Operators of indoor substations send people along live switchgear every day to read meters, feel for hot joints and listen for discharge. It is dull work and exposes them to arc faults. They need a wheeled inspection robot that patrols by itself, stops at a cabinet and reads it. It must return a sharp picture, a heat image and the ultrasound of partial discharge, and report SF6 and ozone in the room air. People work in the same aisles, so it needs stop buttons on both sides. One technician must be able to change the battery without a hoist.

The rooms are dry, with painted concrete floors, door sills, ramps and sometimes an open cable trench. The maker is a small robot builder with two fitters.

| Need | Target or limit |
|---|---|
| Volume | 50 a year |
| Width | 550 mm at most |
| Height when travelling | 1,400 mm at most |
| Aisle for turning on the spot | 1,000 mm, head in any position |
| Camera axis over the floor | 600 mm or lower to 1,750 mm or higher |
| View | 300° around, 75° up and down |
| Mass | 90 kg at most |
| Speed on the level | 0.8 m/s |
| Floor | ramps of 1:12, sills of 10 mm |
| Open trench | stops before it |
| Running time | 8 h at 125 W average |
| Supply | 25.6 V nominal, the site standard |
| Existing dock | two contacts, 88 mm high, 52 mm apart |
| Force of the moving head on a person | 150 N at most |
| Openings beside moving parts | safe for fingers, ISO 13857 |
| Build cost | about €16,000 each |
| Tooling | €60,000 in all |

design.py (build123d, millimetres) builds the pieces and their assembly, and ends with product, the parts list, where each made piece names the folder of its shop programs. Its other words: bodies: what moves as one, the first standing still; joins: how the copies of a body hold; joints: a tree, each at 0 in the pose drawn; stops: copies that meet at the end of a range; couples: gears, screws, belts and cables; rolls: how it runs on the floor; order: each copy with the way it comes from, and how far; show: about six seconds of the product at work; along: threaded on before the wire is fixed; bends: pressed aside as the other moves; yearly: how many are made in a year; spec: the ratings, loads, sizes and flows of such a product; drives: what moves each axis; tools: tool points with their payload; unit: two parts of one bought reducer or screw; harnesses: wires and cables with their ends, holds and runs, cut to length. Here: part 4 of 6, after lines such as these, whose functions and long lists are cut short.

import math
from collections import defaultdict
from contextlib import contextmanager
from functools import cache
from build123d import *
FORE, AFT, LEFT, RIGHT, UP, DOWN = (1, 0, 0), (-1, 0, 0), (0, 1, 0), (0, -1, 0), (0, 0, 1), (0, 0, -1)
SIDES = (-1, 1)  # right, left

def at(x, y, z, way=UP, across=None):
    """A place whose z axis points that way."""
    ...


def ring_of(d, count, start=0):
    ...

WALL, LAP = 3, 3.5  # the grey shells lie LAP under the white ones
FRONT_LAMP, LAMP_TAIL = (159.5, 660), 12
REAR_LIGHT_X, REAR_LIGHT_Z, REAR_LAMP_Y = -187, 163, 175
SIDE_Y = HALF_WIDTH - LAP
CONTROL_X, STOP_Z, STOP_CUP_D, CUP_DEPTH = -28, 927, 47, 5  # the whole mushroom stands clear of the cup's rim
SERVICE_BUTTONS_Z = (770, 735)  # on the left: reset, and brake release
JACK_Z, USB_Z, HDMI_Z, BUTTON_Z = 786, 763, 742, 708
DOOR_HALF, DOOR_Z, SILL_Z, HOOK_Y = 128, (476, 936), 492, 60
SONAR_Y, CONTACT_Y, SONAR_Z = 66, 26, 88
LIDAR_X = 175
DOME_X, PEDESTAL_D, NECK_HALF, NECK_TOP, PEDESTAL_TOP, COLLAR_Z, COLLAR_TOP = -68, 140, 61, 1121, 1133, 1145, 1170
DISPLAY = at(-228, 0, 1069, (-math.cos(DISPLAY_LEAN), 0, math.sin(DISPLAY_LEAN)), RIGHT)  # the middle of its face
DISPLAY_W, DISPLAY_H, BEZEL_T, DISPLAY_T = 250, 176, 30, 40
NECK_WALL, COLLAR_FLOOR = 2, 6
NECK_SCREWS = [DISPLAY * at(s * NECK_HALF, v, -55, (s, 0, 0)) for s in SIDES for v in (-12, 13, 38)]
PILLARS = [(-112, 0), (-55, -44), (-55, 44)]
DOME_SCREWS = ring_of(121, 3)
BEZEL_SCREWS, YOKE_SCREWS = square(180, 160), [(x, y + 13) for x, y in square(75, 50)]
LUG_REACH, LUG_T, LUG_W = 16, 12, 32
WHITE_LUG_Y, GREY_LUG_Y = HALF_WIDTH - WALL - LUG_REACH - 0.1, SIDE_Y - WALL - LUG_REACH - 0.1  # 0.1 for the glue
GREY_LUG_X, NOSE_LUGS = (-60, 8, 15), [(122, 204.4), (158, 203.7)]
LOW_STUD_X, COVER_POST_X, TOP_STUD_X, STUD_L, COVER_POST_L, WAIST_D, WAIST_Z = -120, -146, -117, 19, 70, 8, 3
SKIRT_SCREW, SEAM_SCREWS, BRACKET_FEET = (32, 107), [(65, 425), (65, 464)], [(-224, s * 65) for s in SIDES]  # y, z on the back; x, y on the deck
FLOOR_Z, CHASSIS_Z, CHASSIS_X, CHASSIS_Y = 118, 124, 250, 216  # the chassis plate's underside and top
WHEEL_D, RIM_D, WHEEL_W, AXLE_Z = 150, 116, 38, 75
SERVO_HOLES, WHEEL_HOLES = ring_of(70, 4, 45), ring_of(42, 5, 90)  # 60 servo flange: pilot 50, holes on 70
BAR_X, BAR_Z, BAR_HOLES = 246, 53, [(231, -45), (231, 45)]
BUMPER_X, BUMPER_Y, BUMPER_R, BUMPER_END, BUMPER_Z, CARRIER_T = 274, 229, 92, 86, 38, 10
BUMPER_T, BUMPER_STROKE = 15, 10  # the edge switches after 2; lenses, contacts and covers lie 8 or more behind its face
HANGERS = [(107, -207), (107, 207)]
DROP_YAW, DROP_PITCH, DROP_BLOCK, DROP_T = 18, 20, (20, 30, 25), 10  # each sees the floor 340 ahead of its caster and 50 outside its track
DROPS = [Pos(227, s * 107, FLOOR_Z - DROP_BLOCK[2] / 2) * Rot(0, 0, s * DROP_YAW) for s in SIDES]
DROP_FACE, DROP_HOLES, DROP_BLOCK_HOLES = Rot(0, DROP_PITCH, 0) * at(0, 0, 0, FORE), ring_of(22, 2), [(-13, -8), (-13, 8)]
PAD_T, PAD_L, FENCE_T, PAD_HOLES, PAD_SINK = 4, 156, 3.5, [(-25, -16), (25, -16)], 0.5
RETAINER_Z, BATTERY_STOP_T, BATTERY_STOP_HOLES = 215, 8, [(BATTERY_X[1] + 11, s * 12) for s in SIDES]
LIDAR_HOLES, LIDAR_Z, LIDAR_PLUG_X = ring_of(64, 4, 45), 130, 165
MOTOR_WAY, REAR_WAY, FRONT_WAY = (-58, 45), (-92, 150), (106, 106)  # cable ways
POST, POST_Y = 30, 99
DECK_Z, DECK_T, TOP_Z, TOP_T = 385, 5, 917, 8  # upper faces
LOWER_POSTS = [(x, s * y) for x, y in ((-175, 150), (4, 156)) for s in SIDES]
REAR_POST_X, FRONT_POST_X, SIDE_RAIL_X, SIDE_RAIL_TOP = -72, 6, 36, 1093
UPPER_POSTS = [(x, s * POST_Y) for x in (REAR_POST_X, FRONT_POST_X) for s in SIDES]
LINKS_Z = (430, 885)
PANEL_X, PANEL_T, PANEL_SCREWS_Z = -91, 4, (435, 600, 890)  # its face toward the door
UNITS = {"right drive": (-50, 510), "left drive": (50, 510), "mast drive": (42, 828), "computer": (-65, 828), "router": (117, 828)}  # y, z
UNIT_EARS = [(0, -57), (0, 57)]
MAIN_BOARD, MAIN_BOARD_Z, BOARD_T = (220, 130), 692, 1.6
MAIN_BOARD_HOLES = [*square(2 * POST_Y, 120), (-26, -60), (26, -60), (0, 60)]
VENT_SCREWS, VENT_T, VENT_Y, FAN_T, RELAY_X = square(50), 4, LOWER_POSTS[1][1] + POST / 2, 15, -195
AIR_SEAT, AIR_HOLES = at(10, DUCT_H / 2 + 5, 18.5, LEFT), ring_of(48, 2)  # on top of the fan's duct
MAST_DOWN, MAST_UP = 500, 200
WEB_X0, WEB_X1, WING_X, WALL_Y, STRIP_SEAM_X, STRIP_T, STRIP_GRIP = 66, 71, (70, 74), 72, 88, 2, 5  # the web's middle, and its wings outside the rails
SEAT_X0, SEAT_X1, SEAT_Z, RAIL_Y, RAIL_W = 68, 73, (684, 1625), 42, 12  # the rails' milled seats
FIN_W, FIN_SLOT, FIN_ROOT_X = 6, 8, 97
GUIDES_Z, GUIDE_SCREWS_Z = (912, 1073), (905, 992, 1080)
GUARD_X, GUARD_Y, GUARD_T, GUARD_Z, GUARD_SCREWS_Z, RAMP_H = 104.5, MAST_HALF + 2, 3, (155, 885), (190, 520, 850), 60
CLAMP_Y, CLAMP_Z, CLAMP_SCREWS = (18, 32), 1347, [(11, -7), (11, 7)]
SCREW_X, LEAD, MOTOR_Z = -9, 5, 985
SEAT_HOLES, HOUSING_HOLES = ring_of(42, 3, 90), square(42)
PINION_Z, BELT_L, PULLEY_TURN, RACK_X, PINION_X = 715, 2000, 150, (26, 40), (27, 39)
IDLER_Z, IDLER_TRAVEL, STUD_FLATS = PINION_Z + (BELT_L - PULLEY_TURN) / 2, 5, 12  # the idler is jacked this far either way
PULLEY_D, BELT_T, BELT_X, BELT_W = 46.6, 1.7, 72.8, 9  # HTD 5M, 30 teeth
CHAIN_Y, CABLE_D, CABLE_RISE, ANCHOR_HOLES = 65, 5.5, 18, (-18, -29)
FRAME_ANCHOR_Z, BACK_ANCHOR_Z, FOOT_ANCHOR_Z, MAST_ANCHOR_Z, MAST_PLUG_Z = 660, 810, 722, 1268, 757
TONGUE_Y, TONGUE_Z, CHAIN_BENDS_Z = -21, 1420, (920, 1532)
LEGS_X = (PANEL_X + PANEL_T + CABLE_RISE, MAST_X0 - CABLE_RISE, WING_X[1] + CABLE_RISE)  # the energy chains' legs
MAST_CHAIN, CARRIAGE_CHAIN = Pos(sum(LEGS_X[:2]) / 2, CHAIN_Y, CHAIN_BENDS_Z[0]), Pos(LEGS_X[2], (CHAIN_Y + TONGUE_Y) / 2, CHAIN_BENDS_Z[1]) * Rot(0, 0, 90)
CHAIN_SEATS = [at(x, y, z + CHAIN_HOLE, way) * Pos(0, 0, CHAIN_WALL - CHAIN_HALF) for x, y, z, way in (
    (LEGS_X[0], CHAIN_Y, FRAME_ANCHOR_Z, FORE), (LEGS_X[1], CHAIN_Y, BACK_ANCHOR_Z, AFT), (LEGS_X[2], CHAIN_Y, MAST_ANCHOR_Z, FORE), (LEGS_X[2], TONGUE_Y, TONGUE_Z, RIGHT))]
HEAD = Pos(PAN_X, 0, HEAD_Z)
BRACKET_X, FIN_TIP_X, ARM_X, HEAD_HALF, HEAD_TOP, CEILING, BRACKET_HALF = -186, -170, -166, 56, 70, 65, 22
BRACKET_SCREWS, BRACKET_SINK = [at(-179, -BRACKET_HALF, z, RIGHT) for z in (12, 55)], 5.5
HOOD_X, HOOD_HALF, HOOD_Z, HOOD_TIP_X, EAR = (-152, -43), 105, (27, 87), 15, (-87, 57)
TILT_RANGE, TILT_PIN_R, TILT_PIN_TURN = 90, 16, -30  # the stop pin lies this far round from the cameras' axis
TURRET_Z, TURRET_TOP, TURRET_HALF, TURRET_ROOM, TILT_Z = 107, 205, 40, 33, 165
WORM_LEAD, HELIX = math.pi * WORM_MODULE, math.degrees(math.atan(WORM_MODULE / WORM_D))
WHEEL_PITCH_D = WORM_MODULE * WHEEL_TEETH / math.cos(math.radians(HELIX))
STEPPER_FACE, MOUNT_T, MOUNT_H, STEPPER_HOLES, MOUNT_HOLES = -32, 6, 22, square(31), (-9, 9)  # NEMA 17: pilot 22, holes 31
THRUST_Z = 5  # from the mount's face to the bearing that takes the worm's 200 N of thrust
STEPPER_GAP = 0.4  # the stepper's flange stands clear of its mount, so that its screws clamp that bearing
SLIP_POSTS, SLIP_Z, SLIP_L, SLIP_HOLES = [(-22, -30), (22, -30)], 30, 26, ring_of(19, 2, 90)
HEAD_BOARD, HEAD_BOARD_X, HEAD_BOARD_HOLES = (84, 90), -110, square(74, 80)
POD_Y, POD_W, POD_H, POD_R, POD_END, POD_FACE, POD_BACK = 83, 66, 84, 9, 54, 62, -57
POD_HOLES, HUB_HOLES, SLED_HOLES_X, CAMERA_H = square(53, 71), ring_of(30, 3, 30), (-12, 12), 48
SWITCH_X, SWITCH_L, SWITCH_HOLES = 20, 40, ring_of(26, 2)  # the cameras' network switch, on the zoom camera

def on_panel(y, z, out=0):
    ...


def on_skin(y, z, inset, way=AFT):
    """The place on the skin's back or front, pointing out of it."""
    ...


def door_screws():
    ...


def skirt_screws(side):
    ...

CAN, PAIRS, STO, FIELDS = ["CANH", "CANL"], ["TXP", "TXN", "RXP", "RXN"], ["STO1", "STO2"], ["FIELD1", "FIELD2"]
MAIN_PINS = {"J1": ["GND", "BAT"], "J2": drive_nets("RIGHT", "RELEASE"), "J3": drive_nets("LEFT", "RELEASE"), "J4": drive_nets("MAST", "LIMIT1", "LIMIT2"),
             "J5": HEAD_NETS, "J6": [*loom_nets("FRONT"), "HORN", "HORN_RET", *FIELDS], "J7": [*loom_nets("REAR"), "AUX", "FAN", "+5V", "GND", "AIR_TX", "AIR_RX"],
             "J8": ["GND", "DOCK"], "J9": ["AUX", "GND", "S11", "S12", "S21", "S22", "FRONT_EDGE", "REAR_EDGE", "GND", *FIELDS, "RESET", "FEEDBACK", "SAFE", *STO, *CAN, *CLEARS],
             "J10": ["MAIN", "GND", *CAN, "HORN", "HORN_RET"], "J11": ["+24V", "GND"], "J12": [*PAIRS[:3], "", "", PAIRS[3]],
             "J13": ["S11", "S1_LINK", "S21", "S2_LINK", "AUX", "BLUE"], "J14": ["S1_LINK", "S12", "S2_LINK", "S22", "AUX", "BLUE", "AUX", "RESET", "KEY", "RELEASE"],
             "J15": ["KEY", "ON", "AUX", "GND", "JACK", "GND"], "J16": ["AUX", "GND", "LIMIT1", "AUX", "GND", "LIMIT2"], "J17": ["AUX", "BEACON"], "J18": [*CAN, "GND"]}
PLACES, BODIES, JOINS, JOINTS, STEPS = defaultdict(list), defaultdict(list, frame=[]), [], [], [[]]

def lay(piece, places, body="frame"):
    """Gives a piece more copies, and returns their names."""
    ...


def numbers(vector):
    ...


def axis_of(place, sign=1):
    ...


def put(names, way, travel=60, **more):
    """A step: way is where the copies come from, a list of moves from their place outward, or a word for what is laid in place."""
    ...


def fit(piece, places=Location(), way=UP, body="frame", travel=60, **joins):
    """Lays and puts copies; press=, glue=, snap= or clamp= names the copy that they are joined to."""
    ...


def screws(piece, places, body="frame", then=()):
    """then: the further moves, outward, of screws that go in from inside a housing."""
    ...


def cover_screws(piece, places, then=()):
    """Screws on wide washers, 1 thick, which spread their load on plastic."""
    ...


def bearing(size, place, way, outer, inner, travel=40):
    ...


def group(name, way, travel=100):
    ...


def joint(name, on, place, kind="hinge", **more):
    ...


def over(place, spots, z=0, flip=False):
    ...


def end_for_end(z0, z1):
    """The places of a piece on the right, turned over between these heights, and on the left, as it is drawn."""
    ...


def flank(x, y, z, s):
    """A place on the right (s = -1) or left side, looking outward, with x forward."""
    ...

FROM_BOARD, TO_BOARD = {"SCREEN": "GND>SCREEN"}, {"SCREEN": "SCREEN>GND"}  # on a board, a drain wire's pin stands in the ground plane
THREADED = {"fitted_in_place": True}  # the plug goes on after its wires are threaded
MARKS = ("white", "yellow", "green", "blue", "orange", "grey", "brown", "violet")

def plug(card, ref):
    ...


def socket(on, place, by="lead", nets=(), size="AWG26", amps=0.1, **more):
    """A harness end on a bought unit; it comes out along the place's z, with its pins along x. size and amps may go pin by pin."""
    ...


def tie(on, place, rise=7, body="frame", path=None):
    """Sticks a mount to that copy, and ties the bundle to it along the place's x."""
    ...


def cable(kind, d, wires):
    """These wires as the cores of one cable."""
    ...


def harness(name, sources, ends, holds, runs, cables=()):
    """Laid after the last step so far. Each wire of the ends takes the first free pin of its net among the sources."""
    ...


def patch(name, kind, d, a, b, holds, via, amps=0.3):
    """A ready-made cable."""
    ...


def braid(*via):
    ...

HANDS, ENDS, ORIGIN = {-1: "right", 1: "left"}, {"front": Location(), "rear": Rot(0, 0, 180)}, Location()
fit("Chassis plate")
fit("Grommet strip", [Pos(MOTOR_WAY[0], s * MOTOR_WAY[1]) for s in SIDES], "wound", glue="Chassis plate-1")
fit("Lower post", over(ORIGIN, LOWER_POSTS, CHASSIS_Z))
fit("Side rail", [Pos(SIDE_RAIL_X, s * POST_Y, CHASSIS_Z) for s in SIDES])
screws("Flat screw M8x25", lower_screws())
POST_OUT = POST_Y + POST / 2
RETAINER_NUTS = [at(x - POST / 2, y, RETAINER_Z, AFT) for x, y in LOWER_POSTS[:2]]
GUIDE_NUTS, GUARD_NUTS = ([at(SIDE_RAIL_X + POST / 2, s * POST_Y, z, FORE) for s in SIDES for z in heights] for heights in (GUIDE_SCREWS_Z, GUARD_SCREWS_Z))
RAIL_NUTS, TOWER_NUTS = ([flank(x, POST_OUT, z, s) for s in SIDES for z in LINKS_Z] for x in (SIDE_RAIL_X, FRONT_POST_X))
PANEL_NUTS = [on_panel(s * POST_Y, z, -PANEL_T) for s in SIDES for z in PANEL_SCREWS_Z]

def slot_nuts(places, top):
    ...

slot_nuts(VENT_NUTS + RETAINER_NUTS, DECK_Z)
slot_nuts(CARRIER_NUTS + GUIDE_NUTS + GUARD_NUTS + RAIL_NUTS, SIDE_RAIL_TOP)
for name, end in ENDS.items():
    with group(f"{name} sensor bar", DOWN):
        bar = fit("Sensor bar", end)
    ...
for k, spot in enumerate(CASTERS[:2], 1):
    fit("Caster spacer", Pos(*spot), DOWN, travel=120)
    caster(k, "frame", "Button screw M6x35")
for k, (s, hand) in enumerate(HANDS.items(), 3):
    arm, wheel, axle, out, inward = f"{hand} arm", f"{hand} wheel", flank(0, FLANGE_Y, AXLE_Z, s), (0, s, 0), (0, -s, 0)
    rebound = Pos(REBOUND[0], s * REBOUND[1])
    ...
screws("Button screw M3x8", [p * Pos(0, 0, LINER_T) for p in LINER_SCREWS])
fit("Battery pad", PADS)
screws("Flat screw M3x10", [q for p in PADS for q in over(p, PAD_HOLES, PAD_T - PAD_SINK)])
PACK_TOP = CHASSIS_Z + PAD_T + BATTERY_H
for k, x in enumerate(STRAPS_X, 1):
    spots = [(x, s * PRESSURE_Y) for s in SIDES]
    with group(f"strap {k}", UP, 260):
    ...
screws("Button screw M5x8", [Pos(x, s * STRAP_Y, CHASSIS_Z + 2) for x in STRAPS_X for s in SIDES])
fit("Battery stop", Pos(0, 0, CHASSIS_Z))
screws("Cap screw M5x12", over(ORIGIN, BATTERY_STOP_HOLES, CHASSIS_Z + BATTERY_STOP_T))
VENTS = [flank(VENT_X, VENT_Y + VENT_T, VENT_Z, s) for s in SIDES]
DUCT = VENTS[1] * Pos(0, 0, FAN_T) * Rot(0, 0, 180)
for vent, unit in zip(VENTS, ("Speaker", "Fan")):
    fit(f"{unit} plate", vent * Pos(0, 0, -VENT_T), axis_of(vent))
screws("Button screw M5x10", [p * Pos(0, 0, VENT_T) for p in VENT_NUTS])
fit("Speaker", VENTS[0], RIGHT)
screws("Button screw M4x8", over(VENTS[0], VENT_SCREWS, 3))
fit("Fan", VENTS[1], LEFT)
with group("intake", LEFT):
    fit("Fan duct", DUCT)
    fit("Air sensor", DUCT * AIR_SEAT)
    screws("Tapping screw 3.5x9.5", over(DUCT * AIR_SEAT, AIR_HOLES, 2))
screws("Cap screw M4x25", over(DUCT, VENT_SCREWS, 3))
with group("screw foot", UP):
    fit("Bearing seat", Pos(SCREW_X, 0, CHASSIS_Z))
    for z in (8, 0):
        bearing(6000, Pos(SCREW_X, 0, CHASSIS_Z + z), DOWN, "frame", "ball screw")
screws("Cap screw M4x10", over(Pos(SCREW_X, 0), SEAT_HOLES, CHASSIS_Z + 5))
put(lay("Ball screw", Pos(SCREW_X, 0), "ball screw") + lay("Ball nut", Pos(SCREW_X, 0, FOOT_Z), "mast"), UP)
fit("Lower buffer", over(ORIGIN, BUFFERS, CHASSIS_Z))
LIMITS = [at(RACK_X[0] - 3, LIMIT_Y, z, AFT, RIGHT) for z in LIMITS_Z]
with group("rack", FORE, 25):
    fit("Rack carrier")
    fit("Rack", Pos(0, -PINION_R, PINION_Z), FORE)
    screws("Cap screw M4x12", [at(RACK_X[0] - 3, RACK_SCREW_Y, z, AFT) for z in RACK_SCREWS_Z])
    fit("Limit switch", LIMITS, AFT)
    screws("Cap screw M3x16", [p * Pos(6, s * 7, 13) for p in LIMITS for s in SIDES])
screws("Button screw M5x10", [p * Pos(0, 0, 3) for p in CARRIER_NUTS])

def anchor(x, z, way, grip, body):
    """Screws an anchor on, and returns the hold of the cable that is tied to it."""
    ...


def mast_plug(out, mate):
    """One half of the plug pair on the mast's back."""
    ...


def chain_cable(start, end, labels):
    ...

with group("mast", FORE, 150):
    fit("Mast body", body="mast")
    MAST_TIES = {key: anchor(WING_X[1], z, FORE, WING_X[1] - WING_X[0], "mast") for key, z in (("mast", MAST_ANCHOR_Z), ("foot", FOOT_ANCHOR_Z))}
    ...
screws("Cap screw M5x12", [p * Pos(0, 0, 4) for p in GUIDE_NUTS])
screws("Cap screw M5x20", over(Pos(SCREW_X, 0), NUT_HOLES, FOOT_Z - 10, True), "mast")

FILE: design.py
for (s, hand), place in zip(HANDS.items(), end_for_end(*GUARD_Z)):
    with group(f"{hand} guard", FORE):
        guard = fit("Mast guard", place)
        fit("Guard ramp", Pos(0, s * (GUARD_Y + GUARD_T + FIN_SLOT / 2) / 2), glue=guard)
screws("Button screw M5x10", [p * Pos(0, 0, GUARD_T) for p in GUARD_NUTS])
joint("mast", "frame", at(SEAT_X0, 0, GUIDES_Z[0]), "slide", range=[-MAST_DOWN, MAST_UP])
joint("ball screw", "frame", at(SCREW_X, 0, TOP_Z))
joint("pinion", "mast", at(WEB_X0, 0, PINION_Z, FORE))
joint("idler", "mast", at(BELT_X, 0, IDLER_Z, FORE))
joint("carriage", "mast", at(SEAT_X1, 0, CLAMP_Z), "slide", range=[-MAST_DOWN, MAST_UP])

# The tower goes on as a whole; the ball screw hangs from its top plate.
with group("tower", UP, 720):
    fit("Upper deck")
    fit("Upper post", over(ORIGIN, UPPER_POSTS, DECK_Z))
    screws("Cap screw M8x25", over(ORIGIN, UPPER_POSTS, DECK_Z - DECK_T, True))
    slot_nuts(TOWER_NUTS + PANEL_NUTS, TOP_Z)
    with group("top plate", UP):
        fit("Screw housing", Pos(SCREW_X, 0, TOP_Z))
        for z in (8, 0):
            bearing(7001, Pos(SCREW_X, 0, TOP_Z + z), DOWN, "frame", "ball screw")
        fit("Top plate", way=DOWN)
        fit("Pillar", over(ORIGIN, PILLARS, TOP_Z))
        screws("Cap screw M5x18", over(ORIGIN, PILLARS + [(SCREW_X + u, v) for u, v in HOUSING_HOLES], TOP_Z - TOP_T, True))
        fit("Top buffer", Pos(SCREW_X, 0, TOP_Z - TOP_T - 6), DOWN, glue="Top plate-1")
    screws("Cap screw M8x25", over(ORIGIN, UPPER_POSTS, TOP_Z))
screws("Cap screw M8x25", over(ORIGIN, LOWER_POSTS, DECK_Z))
for s in SIDES:
    fit("Link plate", [flank(FRONT_POST_X + POST / 2, POST_OUT, z, s) for z in LINKS_Z], (0, s, 0))
screws("Button screw M5x10", [p * Pos(0, 0, 3) for p in RAIL_NUTS + TOWER_NUTS])
fit("Lock nut M12", Pos(SCREW_X, 0, TOP_Z + 16), UP, "ball screw")
fit("Coupling", Pos(SCREW_X, 0, TOP_Z + 27), UP, "ball screw", clamp="Ball screw-1")
LIFT_MOTOR = at(SCREW_X, 0, MOTOR_Z, DOWN)
put(lay("Lift motor", LIFT_MOTOR) + lay("Lift motor shaft", LIFT_MOTOR, "ball screw"), UP)
JOINS.append(["Coupling-1", "Lift motor shaft-1", "clamp"])
screws("Cap screw M5x16", over(LIFT_MOTOR, SERVO_HOLES, -7, True))

# Electrics, on a panel behind the door.
UNIT, MAIN = {name: on_panel(*spot) for name, spot in UNITS.items()}, on_panel(0, MAIN_BOARD_Z, 10)

with group("panel", AFT):
    fit("Equipment panel")
    CHAIN_TIES["panel"] = anchor(PANEL_X + PANEL_T, FRAME_ANCHOR_Z, FORE, PANEL_T, "frame")
    for name, place in UNIT.items():
        fit("Servo drive" if "drive" in name else name.capitalize(), place, AFT)
    screws("Button screw M4x6", [p for place in UNIT.values() for p in over(place, UNIT_EARS, 2)])
    fit("Standoff M3x10", over(MAIN, MAIN_BOARD_HOLES, -10), AFT)
    fit("Main board", MAIN, AFT)
    screws("Cap screw M3x8", over(MAIN, MAIN_BOARD_HOLES, BOARD_T))
screws("Button screw M5x10", [p * Pos(0, 0, PANEL_T) for p in PANEL_NUTS])
fit("Mast chain", MAST_CHAIN, "threaded")
for seat, body in zip(CHAIN_SEATS, ("frame", "mast")):
    screws("Button screw M2.5x6", [seat], body)
harness("chain cable", {"base": plug("Main board", "J5") | THREADED}, {"pair": mast_plug(UP, "head cable.pair")}, CHAIN_TIES,
        [["base", [-150, CHAIN_Y, 626], [-105, CHAIN_Y, 592], "panel"],
         {"via": ["panel", [sum(LEGS_X[:2]) / 2, CHAIN_Y, CHAIN_BENDS_Z[0] + 46], "back"], "chain": True}, ["back", "pair"]], [chain_cable("base", "pair", FROM_BOARD)])
RELAY = Pos(RELAY_X, 0, DECK_Z)
fit("DIN rail", RELAY)
screws("Button screw M4x6", over(RELAY, [(0, -30), (0, 30)], 1))
fit("Safety relay", RELAY, snap="DIN rail-1")
# The battery slides in from behind on its runners with the pressure feet backed off; they are then run down on it by their hexagons and locked.
# It comes out again with only the skirts and its retainer off.
fit("Battery", Pos(0, 0, CHASSIS_Z + PAD_T), AFT, travel=200)
fit("Battery retainer", at(LOWER_POSTS[0][0] - POST / 2, 0, RETAINER_Z, AFT, UP), AFT)
screws("Button screw M5x8", [p * Pos(0, 0, 2) for p in RETAINER_NUTS])


def panel_tie(y, z, rise=7, along=UP):
    return tie("Equipment panel-1", at(PANEL_X, y, z, AFT, along), rise)


def floor_tie(x, y):
    return tie("Chassis plate-1", Pos(x, y, CHASSIS_Z))


def under_tie(end, x, y, along, rise=7):
    return tie("Chassis plate-1", end * at(x, y, FLOOR_Z, DOWN, along), rise)


def router_port(u, v):
    return socket("Router-1", UNIT["router"] * Pos(u, v, 28), "RJ45", keyed="any port of the switch will do")


# Wiring of the base.
harness("battery", {"board": plug("Main board", "J1") | {"mm2": 6}, "bms": plug("Main board", "J18")},
        {"pack": socket("Battery-1", at(-100, 0, PACK_TOP, UP, RIGHT), "XT60", MAIN_PINS["J1"], "AWG10 silicone", 27, mm2=6),  # XT60H, with cups for AWG10
         "data": socket("Battery-1", at(-100, 20, PACK_TOP, UP, RIGHT), "JST PH 3", MAIN_PINS["J18"], "AWG24", 0.05)},
        {"low": panel_tie(0, 435, 10), "high": panel_tie(0, 570, 10)},
        [["board", [-140, 0, 622], "high", "low", "pack"], {"via": ["bms", [-122, 12, 620], "high"], "cover": "twisted"}, {"via": ["low", "data"], "cover": "twisted"}])
MOTOR_NETS = dict(nets=["U", "V", "W", "BRAKE", "BRAKE_RET"], size=["AWG16 flex"] * 3 + ["AWG26 flex"] * 2, amps=[7] * 3 + [0.25] * 2)
FEED = dict(keyed="label", size=["AWG16"] * 2 + ["AWG24"] * 7, amps=[7, 7, 0.05, 0.05, 0.3, 0.05, 0.05, 0.25, 0.05])


def encoder_lead(name, drive, motor, holds, via):
    wires = [[net, f"drive.{k}", f"motor.{k}", (*MARKS[:5], "clear")[k], 0.1] for k, net in enumerate(("ENC_5V", "ENC_GND", "ENC_DP", "ENC_DN", "SCREEN"), 1)]
    harness(name, {"drive": drive}, {"motor": motor}, holds, [["drive", *via, "motor"]], [cable("2x2x0.14 screened robot cable, twisted pairs, with drain wire", 4, wires)])


for k, (s, hand) in enumerate(HANDS.items(), 1):
    drive, name = UNIT[f"{hand} drive"], f"Servo drive-{k}"
    harness(f"{hand} drive", {"board": plug("Main board", f"J{k + 1}")}, {"drive": socket(name, drive * Pos(s * 8, 36, 34), "Mini-Fit 2x4", MAIN_PINS[f"J{k + 1}"], **FEED)},
            {}, [{"via": ["board", [-165, s * 42, 595], "drive"], "cover": "twisted"}])
    harness(f"{hand} motor", {"drive": socket(name, drive * at(-s * 20, -50, 9, RIGHT), "Mini-Fit 2x3", **MOTOR_NETS)},
            {"motor": socket(f"Gearmotor-{k}", at(-30, s * (MOTOR_WAY[1] + 7), AXLE_Z, AFT), **MOTOR_NETS)},
            {"panel": panel_tie(s * 70, 427, 9)}, [["drive", "panel"], braid("panel", [-66, s * 58, 345], [MOTOR_WAY[0], s * (MOTOR_WAY[1] + 6), CHASSIS_Z], "motor")])
    encoder_lead(f"{hand} encoder", socket(name, drive * at(s * 23, -50, 7, RIGHT), "Micro-Fit 2x3"), socket(f"Gearmotor-{k}", at(-30, s * 30, AXLE_Z, AFT)),
                 {"panel": panel_tie(s * 27, 427)}, ["panel", [-66, s * 32, 345], [MOTOR_WAY[0] - 5, s * (MOTOR_WAY[1] - 8), CHASSIS_Z]])
MAST_DRIVE = UNIT["mast drive"]
harness("mast drive", {"board": plug("Main board", "J4")}, {"drive": socket("Servo drive-3", MAST_DRIVE * Pos(0, -20, 34), "Mini-Fit 2x5", MAIN_PINS["J4"], **FEED)},
        {}, [{"via": ["board", [-160, 42, 775], "drive"], "cover": "twisted"}])
harness("mast motor", {"drive": socket("Servo drive-3", MAST_DRIVE * Pos(18, 38, 34), "Mini-Fit 2x3", **MOTOR_NETS)},
        {"motor": socket("Lift motor-1", at(SCREW_X - 30, 0, MOTOR_Z + 25, AFT), **MOTOR_NETS)},
        {"plate": tie("Top plate-1", Pos(-120, 24, TOP_Z), 9)}, [braid("drive", [-160, 24, 896], "plate", [-78, 14, 965], "motor")])
encoder_lead("mast encoder", socket("Servo drive-3", MAST_DRIVE * Pos(-4, 38, 34), "Micro-Fit 2x3"), socket("Lift motor-1", at(SCREW_X, 30, MOTOR_Z + 40, LEFT)),
             {"plate": tie("Top plate-1", Pos(-120, 46, TOP_Z), 6.5)}, [[-160, 46, 896], "plate", [-70, 30, 945], [-25, 50, 985]])
harness("computer", {"board": plug("Main board", "J10")}, {"unit": socket("Computer-1", UNIT["computer"] * Pos(0, -32, 50), "Mini-Fit 2x3", MAIN_PINS["J10"], "AWG18", [1.5] * 2 + [0.3] * 4)},
        {}, [{"via": ["board", [-172, -65, 768], "unit"], "cover": "twisted"}])
harness("router", {"board": plug("Main board", "J11")}, {"unit": socket("Router-1", UNIT["router"] * Pos(22, -40, 28), "Mini-Fit 2x1", MAIN_PINS["J11"], "AWG18", 0.8)},
        {}, [["board", [-148, 90, 765], "unit"]])
harness("safety", {"board": plug("Main board", "J9")}, {"relay": socket("Safety relay-1", RELAY * Pos(0, 0, 85), "ferrule", MAIN_PINS["J9"], "AWG24", pitch=3.5)},
        {"fan": {"at": [RELAY_X, 0, 530], "along": UP}}, [braid("board", [-160, -68, 640], "fan"), ["fan", "relay"]])
CARRIER_X = RACK_X[0] - 3
harness("limits", {"board": plug("Main board", "J16")},
        {f"limit{k}": socket(f"Limit switch-{k}", place * at(12, 0, 6.5, FORE), nets=["AUX", "GND", f"LIMIT{k}"]) for k, place in enumerate(LIMITS, 1)},
        {"post": tie("Upper post-1", at(REAR_POST_X, POST / 2 - POST_Y, 597, LEFT), 6),
         **{key: tie("Rack carrier-1", at(CARRIER_X, -70, z, AFT, UP), 5.5, path=[(-55, 0, 0), (0, -250, 0)]) for key, z in (("low", 260), ("waist", 400), ("middle", 530), ("high", 680), ("top", 810))}},
        [["board", [-128, -68, 617], [PANEL_X, -70, 597], "post"], ["post", "middle", "waist", "low", "limit1"], ["post", "high", "top", "limit2"]])
patch("head network", "Cat5e patch cable", 3.8, plug("Main board", "J12"), router_port(14, -12), {}, [[-178, 82, 710], [-178, 98, 785]])
patch("computer network", "Cat5e patch cable", 3.8, socket("Computer-1", UNIT["computer"] * Pos(-45, 33, 50), "RJ45"), router_port(14, 16), {}, [[-192, 10, 855], [-182, 72, 848]])
LOOM_TIES = {name: {"top": panel_tie(s * 130, 610, 8), "middle": panel_tie(s * 130, 520, 8),
                    "deck": panel_tie(s * 130, 435, 8), "a": under_tie(end, 138, -64, (1, 0.6, 0), 8),
                    "b": under_tie(end, 187, -26, LEFT), "c": under_tie(end, 187, 26, LEFT, 6.5)} for s, (name, end) in zip(SIDES, ENDS.items())}
LAMP_TIES = [tie(f"Upper post-{k}", flank(FRONT_POST_X, POST_OUT, FRONT_LAMP[1], s), 5) for k, s in enumerate(SIDES, 3)]
DOME_TIE, BEACON_TIE = tie("Top plate-1", Pos(-118, 70, TOP_Z), 6), tie("Top plate-1", Pos(-120, -20, TOP_Z), 5)
LOOM_TIES["front"].update(floor=floor_tie(-35, -128), bend=floor_tie(62, -126))
LIDAR_TIES = {"top": panel_tie(145, 665, 6), "middle": panel_tie(145, 560, 6),
              "deck": panel_tie(145, 450, 6), "floor": floor_tie(-25, 128), "bend": floor_tie(62, 126), "under": under_tie(ORIGIN, 128, 62, (0.4, -1, 0), 6)}


def lugs(spots, s, z, shell, turn=0):
    places = [Pos(x, s * y, z) * Rot(0, 0, 90 - s * (90 + turn)) for x, y in spots]
    fit("Cover lug", places, (0, -s, 0), travel=30, glue=shell)
    return [p * Pos(0, 0, LUG_T) for p in places]


# Covers. Their lugs and forks are solvent-welded on in a fixture that stands for the frame. The grey shells are screwed on while the back is open.
STOPS = [flank(CONTROL_X, SIDE_Y - CUP_DEPTH, STOP_Z, s) for s in SIDES]
CONTROLS = flank(CONTROL_X, SIDE_Y, 0, -1)
SERVICE_BUTTONS = [flank(CONTROL_X, SIDE_Y, z, 1) for z in SERVICE_BUTTONS_Z]
PORTS = CONTROLS * Pos(0, (USB_Z + HDMI_Z) / 2)
FRONT_LAMPS = [on_skin(s * FRONT_LAMP[0], FRONT_LAMP[1], LAP, FORE) for s in SIDES]
REAR_LAMPS = [on_skin(s * REAR_LAMP_Y, REAR_LIGHT_Z, 0) for s in SIDES]
for (s, hand), stop, lamp in zip(HANDS.items(), STOPS, FRONT_LAMPS):
    out, inward = (0, s, 0), (0, -s, 0)
    with group(f"{hand} front shell", out, 160):
        shell = fit(f"Front shell {hand}")
        panel = fit(f"Front panel {hand}", way=out, glue=shell)
        fit(f"Front strip {hand}", way=axis_of(lamp), glue=panel)
        fit(f"Front lens {hand}", way=FORE, glue=panel)
        fit("Stop cup", stop * Pos(0, 0, CUP_DEPTH), out, glue=shell)
        fit("Stop button", stop, out)
        fit("Panel nut M22", stop * Pos(0, 0, -8), inward)
        held = lugs([(x, GREY_LUG_Y) for x in GREY_LUG_X[:2]], s, DECK_Z, shell) + lugs([(GREY_LUG_X[2], GREY_LUG_Y)], s, TOP_Z, shell)
        if hand == "right":
            fit("Control plate", CONTROLS, out, glue=shell)
            for piece, nut, z in (("Power button", "Panel nut M16", BUTTON_Z), ("Charging jack", "Panel nut M8", JACK_Z)):
                fit(piece, CONTROLS * Pos(0, z, 2), out)
                fit(nut, CONTROLS * Pos(0, z, -4) * Rot(0, 0, 30), inward)
            fit("Port socket", PORTS, inward)
            screws("Cap screw M2x6", over(PORTS, ring_of(16, 2), 2))
        else:
            fit("Push button", SERVICE_BUTTONS, out)
            fit("Panel nut M16", [p * Pos(0, 0, -WALL - 4.1) for p in SERVICE_BUTTONS], inward)
    cover_screws("Cap screw M4x20", held, [(0, -s * 40, 0), (-320, 0, 0)])

# Wiring of the front shells, while the back is still open.
for k, ((s, hand), stop, lamp) in enumerate(zip(HANDS.items(), STOPS, FRONT_LAMPS), 1):
    pins = MAIN_PINS[f"J{12 + k}"]
    ends = {"stop": socket(f"Stop button-{k}", stop * at(0, 0, -34, DOWN), "screw", pins[:4], "AWG24", pitch=4),
            "lamp": socket(f"Front strip {hand}-1", lamp * at(0, 0, -LAMP_TAIL, DOWN), "JST ZH 2", pins[4:6])}
    runs = [["board", "edge"], ["edge", [-84, s * 166, 730], [-72, s * 135, 790], "post", [-50, s * 140, 915], "stop"], ["edge", [-80, s * 164, 690], "rail", "lamp"]]
    if hand == "left":
        for j, (key, place) in enumerate(zip(("reset", "release"), SERVICE_BUTTONS)):
            ends[key] = socket(f"Push button-{j + 1}", place * at(0, 0, -24, DOWN), "solder", pins[6 + 2 * j:8 + 2 * j], "AWG24", 0.5, pitch=5)
            runs.append(["edge", key])
    harness(f"{hand} cover", {"board": plug("Main board", f"J{12 + k}")}, ends,
            {"edge": panel_tie(s * 145, 706 + s * 12, 7, LEFT), "post": tie(f"Upper post-{k}", at(REAR_POST_X, s * POST_OUT, 860, (0, s, 0), UP), 6),
             "rail": LAMP_TIES[k - 1]}, runs)
harness("controls", {"board": plug("Main board", "J15")},
        {"button": socket("Power button-1", CONTROLS * at(0, BUTTON_Z, -24, DOWN), "solder", MAIN_PINS["J15"][:4], "AWG24", pitch=3),
         "jack": socket("Charging jack-1", CONTROLS * at(0, JACK_Z, -14, DOWN), "solder", MAIN_PINS["J15"][4:], "AWG22", 2, pitch=7)},
        {"edge": panel_tie(-145, 750, 7, LEFT), "fork": {"at": [-70, -176, 750], "along": FORE}},
        [["board", "edge", "fork"], *[["fork", key] for key in ("button", "jack")]])
for kind, d, z, v in (("USB-A", 3.5, USB_Z, 25), ("HDMI", 3.6, HDMI_Z, -25)):
    patch(f"{kind} lead", f"{kind} cable", d, socket("Port socket-1", CONTROLS * at(-12, z, -12, AFT)), socket("Computer-1", UNIT["computer"] * at(65, v, 36, FORE), kind), {},
          [[-110, -205, (z + UNITS["computer"][1] + v) / 2]])
with group("nose", FORE, 240):
    fit("Nose")
    fit("Sensor panel", way=FORE, glue="Nose-1")
    held = [p * at(0, 0, -LUG_T, DOWN) for s in SIDES for p in lugs(NOSE_LUGS, s, CHASSIS_Z, "Nose-1", 1)]
    fit("Insert M4x6", held, DOWN, travel=10)
screws("Cap screw M4x12", [p * Pos(0, 0, CHASSIS_Z - FLOOR_Z) for p in held])
fit("Lidar plate", Pos(LIDAR_X, 0, CHASSIS_Z))
fit("Lidar", Pos(LIDAR_X, 0, LIDAR_Z))
screws("Cap screw M4x20", over(Pos(LIDAR_X, 0), LIDAR_HOLES, FLOOR_Z, True))
for name, end in ENDS.items():
    with group(f"{name} bumper", DOWN):
        carrier = fit("Bumper carrier", end)
        fit("Bumper", end, axis_of(end * at(0, 0, 0, FORE)), travel=200, glue=carrier)
    screws("Button screw M4x20", over(end, BAR_HOLES + HANGERS, BAR_Z - CARRIER_T, True))

# The sensor looms and the lidar's cable run down the two sides, and end under the chassis.
for k, ((s, hand), (name, end)) in enumerate(zip(HANDS.items(), ENDS.items()), 1):
    pins, rear = MAIN_PINS[f"J{5 + k}"], name == "rear"
    sources = {"board": plug("Main board", f"J{5 + k}") | THREADED}
    ends = {"sonar1": socket(f"Ultrasonic sensor-{2 * k}", end * at(BAR_X - 18, -SONAR_Y, SONAR_Z, AFT), "JST PH 4", pins[:4]),
            "sonar2": socket(f"Ultrasonic sensor-{2 * k - 1}", end * at(BAR_X - 18, SONAR_Y, SONAR_Z, AFT), "JST PH 4", pins[4:8]),
            **{f"drop{j + 1}": socket(f"Drop sensor-{2 * k + j - 1}", end * DROPS[j] * DROP_FACE * at(-side * 15, 0, DROP_T / 2, (-side, 0, 0)), nets=pins[8 + 3 * j:11 + 3 * j])
               for j, side in enumerate(SIDES)},
            "edge": socket(f"Bumper-{k}", end * at(BUMPER_X - BUMPER_T, -70, BUMPER_Z + 2.3, AFT), nets=pins[14:16]),
            "lamp": socket(f"Rear strip {hand}-1", REAR_LAMPS[k - 1] * at(0, 0, -LAMP_TAIL, DOWN), "JST ZH 2", pins[16:18]),
            "vent": socket("Fan-1", VENTS[1] * at(30, 0, 7, FORE), "JST PH 2", pins[18:20]) if rear
            else socket("Speaker-1", VENTS[0] * at(16, 0, -16, FORE), "solder", pins[18:20], amps=0.6, pitch=5)}
    holds = {**LOOM_TIES[name], "vent fork": {"at": [-88, s * 142, 310], "along": UP}, "lamp fork": {"at": [-82, s * 146, 195], "along": UP}}
    way = [[*REAR_WAY, CHASSIS_Z], [-100, 120, 104]] if rear else ["floor", "bend", [FRONT_WAY[0], -FRONT_WAY[1], CHASSIS_Z - 3]]
    runs = [["board", "top"], braid("top", "middle", "deck", "vent fork", "lamp fork", *way, "a"), ["vent fork", "vent"],
            ["lamp fork", [-120, s * 182, 160], [-190, s * 182, 160], "lamp"], ["a", "sonar1"], ["a", numbers((end * Pos(222, -78, 105)).position), "drop1"],
            ["a", numbers((end * Pos(215, -70, 44)).position), "edge"], ["a", "b", "c", "sonar2"], ["c", numbers((end * Pos(218, 76, 105)).position), "drop2"]]
    if rear:
        ends["air"] = socket("Air sensor-1", DUCT * AIR_SEAT * Pos(0, 0, 20), "JST GH 4", pins[20:])
        sources["dock"] = plug("Main board", "J8") | THREADED
        for j, (net, hold) in enumerate(zip(MAIN_PINS["J8"], "ca")):
            side = 1 - 2 * j
            ends[f"contact{j}"] = socket(f"Charging contact-{j + 1}", end * at(BAR_X - 9.2, side * CONTACT_Y, SONAR_Z, (0, 0.6 * side, -0.8), AFT), "ring M6", [net], "AWG16 silicone", 8)
            runs.append([hold, numbers((end * Pos(212, side * 44, 66)).position), f"contact{j}"])
        runs += [["dock", "top"], ["vent fork", "air"]]
    else:
        ends["fields"] = socket("Lidar-1", at(LIDAR_PLUG_X + 3, -11, LIDAR_Z, DOWN), nets=FIELDS)
        runs.append(["a", "fields"])
    harness(f"{name} loom", sources, ends, holds, runs)
patch("lidar network", "Cat5e patch cable", 3.8, router_port(-14, -30), socket("Lidar-1", at(LIDAR_PLUG_X, 0, LIDAR_Z, DOWN), "RJ45"), LIDAR_TIES,
      [[-160, 138, 760], [-128, 146, 715], "top", "middle", "deck", [-84, 136, 370], [-66, 128, 300], "floor", "bend", [*FRONT_WAY, CHASSIS_Z - 3], "under", [150, 20, 85]])

# The white covers sit on posts at their flanks, and are screwed from outside at the back.
for piece, x, z, t, screw in (("Cover stud", LOW_STUD_X, CHASSIS_Z, CHASSIS_Z - FLOOR_Z, 12), ("Cover post", COVER_POST_X, DECK_Z, DECK_T, 12), ("Cover stud", TOP_STUD_X, TOP_Z, TOP_T, 16)):
    spots = [(x, s * WHITE_LUG_Y) for s in SIDES]
    fit(piece, over(ORIGIN, spots, z), AFT, travel=160)
    screws(f"Cap screw M4x{screw}", over(ORIGIN, spots, z - t, True))
with group("cover bracket", AFT):
    fit("Cover bracket")
    for place in [on_skin(s * y, z, 0) * Pos(0, 0, -WALL - 0.3) for s in SIDES for y, z in SEAM_SCREWS]:
        fit("Insert M4x6", place, axis_of(place), travel=10)
cover_screws("Cap screw M4x12", over(ORIGIN, BRACKET_FEET, DECK_Z + 7))
for s, hand in HANDS.items():
    with group(f"{hand} back shell", [(0, 0, 12), (0, s * 240, 0)]):
        shell = fit(f"Back shell {hand}")
        for x, z in ((COVER_POST_X, DECK_Z + COVER_POST_L), (TOP_STUD_X, TOP_Z + STUD_L)):
            lugs([(x, WHITE_LUG_Y)], s, z, shell)
        for place in [p for p in door_screws() if p.position.Y * s > 0]:
            fit("Door boss", place * at(0, 0, -2 * WALL - 0.35, DOWN), axis_of(place, -1), travel=10, glue=shell)
            fit("Insert M4x6", place * Pos(0, 0, -WALL - 0.3), axis_of(place), travel=10)
    cover_screws("Button screw M4x10", [on_skin(s * SEAM_SCREWS[1][0], SEAM_SCREWS[1][1], 0)])
for (s, hand), lamp in zip(HANDS.items(), REAR_LAMPS):
    with group(f"{hand} skirt", AFT, 320):
        shell = fit(f"Skirt {hand}")
        fit(f"Rear strip {hand}", way=axis_of(lamp), glue=shell)
        fit(f"Rear lens {hand}", way=axis_of(lamp), glue=shell)
        for x, z in ((LOW_STUD_X, CHASSIS_Z), (COVER_POST_X, DECK_Z)):
            fit("Cover fork", at(x, s * WHITE_LUG_Y, z + WAIST_Z + LUG_T / 2, (0, 0, s)), (0, -s, 0), travel=30, glue=shell)
    cover_screws("Button screw M4x10", skirt_screws(s))

# Display, neck and dome; the door closes last.
with group("neck", UP, 150):
    fit("Display bezel", DISPLAY)
    for piece in ("Monitor", "Display back"):
        fit(piece, DISPLAY, axis_of(DISPLAY, -1))
    screws("Tapping screw 2.9x19", over(DISPLAY, BEZEL_SCREWS, -DISPLAY_T, True))
    with group("yoke", axis_of(DISPLAY, -1), 60):
        yoke = fit("Display yoke", DISPLAY)
        for place in NECK_SCREWS:
            fit("Clinch nut M3", place * at(0, 0, -NECK_WALL - 2, DOWN), axis_of(place, -1), travel=5, press=yoke)
    screws("Tapping screw 3.5x9.5", over(DISPLAY, YOKE_SCREWS, -DISPLAY_T - 2, True))
    fit("Neck", way=axis_of(DISPLAY, -1))
    screws("Button screw M3x6", NECK_SCREWS)
    fit("Beacon tongue", Pos(DOME_X, 0, NECK_TOP), [(0, 0, 13), (30, 0, 0), (0, 0, 40)], glue="Neck-1")
    fit("Beacon lamp", Pos(DOME_X, 0, PEDESTAL_TOP), glue="Neck-1")
fit("Beacon ring", Pos(DOME_X, 0, PEDESTAL_TOP))
fit("Dome collar", Pos(DOME_X, 0, COLLAR_Z))
screws("Cap screw M5x30", over(ORIGIN, PILLARS, COLLAR_Z + COLLAR_FLOOR))
fit("Dome camera", Pos(DOME_X, 0, COLLAR_TOP))
screws("Tapping screw 3.5x13", over(Pos(DOME_X, 0), DOME_SCREWS, COLLAR_TOP + 4))

# Wiring of the neck, through the door.
patch("dome network", "Cat5e patch cable", 3.8, router_port(-14, 36), socket("Dome camera-1", at(DOME_X + 4, 0, COLLAR_TOP, DOWN), "RJ45"),
      {"plate": DOME_TIE}, [[-165, 100, 897], "plate", [-85, 45, 990], [-70, 10, 1090]])
harness("beacon", {"board": plug("Main board", "J17")}, {"lamp": socket("Beacon lamp-1", at(DOME_X - 23, 0, PEDESTAL_TOP + 4, FORE), nets=MAIN_PINS["J17"])},
        {"plate": BEACON_TIE}, [["board", [-150, -6, 790], [-150, -4, 890], "plate", [-88, -10, 990], [-84, 0, 1120], "lamp"]])
patch("monitor", "USB-C cable", 3.5, socket("Computer-1", UNIT["computer"] * at(-25, 50, 45, LEFT), "USB-C"), socket("Monitor-1", DISPLAY * at(0, -38, -BEZEL_T, DOWN), "USB-C"), {},
      [[-160, -4, 1010], [-135, -25, 970]], 1.2)
with group("door", [(0, 0, 10), (-60, 0, 0)]):
    fit("Door")
    fit("Door hook", [on_skin(s * HOOK_Y, SILL_Z + 0.3, -0.05) * Rot(0, 90, 0) for s in SIDES], FORE, glue="Door-1")
screws("Flat screw M4x8", door_screws())


def worm_drive(name, on, centre, to_wheel, to_foot, to_socket, way):
    """A worm in its thrust bearing, with the stepper's shaft in its bore. Returns the stepper's place."""
    worm, mount, motor = (HEAD * at(*centre, FORE, across) for across in (to_wheel, to_foot, to_socket))
    face, flange = Pos(0, 0, STEPPER_FACE), Pos(0, 0, STEPPER_FACE - STEPPER_GAP)
    with group(name, way):
        fit("Stepper mount", mount * face, body=on)
        bearing(6900, worm * face * Pos(0, 0, THRUST_Z), AFT, on, name)
        fit("Worm", worm, FORE, name, glue=BODIES[name][-1])  # retaining compound, so that it has no end float
        fit("Circlip 10", worm * face * Pos(0, 0, THRUST_Z - 1), AFT, name)
        fit("Worm spacer", worm * flange * Pos(0, 0, 2), AFT, on)
        put(lay("Stepper", motor * flange, on) + lay("Stepper shaft", worm * flange, name), AFT)
        screws("Button screw M3x10", over(motor * face, STEPPER_HOLES, MOUNT_T), on)
        screws("Set screw M3x4", [worm * at(-6, 0, -17, AFT)], name)
    joint(name, on, worm)
    return motor * flange


def worm_wheel_on(names, place, way):
    """A wheel slides along its shaft into mesh, turning with its helix."""
    put(names, way, 70, lead=round(math.pi * WHEEL_PITCH_D / math.tan(math.radians(HELIX))), at=numbers(place.position))


# The head is built and wired on the bench, and then hung on its bracket.
TILT, SLIP, HEAD_CARD = HEAD * Pos(0, 0, TILT_Z), HEAD * Pos(0, 0, SLIP_Z), HEAD * at(HEAD_BOARD_X, 0, CEILING - 6, DOWN)
PODS = {s: TILT * Pos(0, s * POD_Y) for s in SIDES}
SWITCH = PODS[-1] * Pos(SWITCH_X, 0, CAMERA_H / 2)
EARS = [HEAD * flank(EAR[0], HOOD_HALF, EAR[1], s) for s in SIDES]
joint("pan", "carriage", HEAD * Pos(0, 0, HEAD_TOP), range=[-180, 180])
joint("tilt", "pan", TILT * at(0, 0, 0, RIGHT), range=[-TILT_RANGE, TILT_RANGE])
fit("Head bracket", HEAD, FORE, "carriage", clamp="Carriage-1")
screws("Cap screw M5x30", [HEAD * p * Pos(0, 0, -BRACKET_SINK) for p in BRACKET_SCREWS], "carriage")
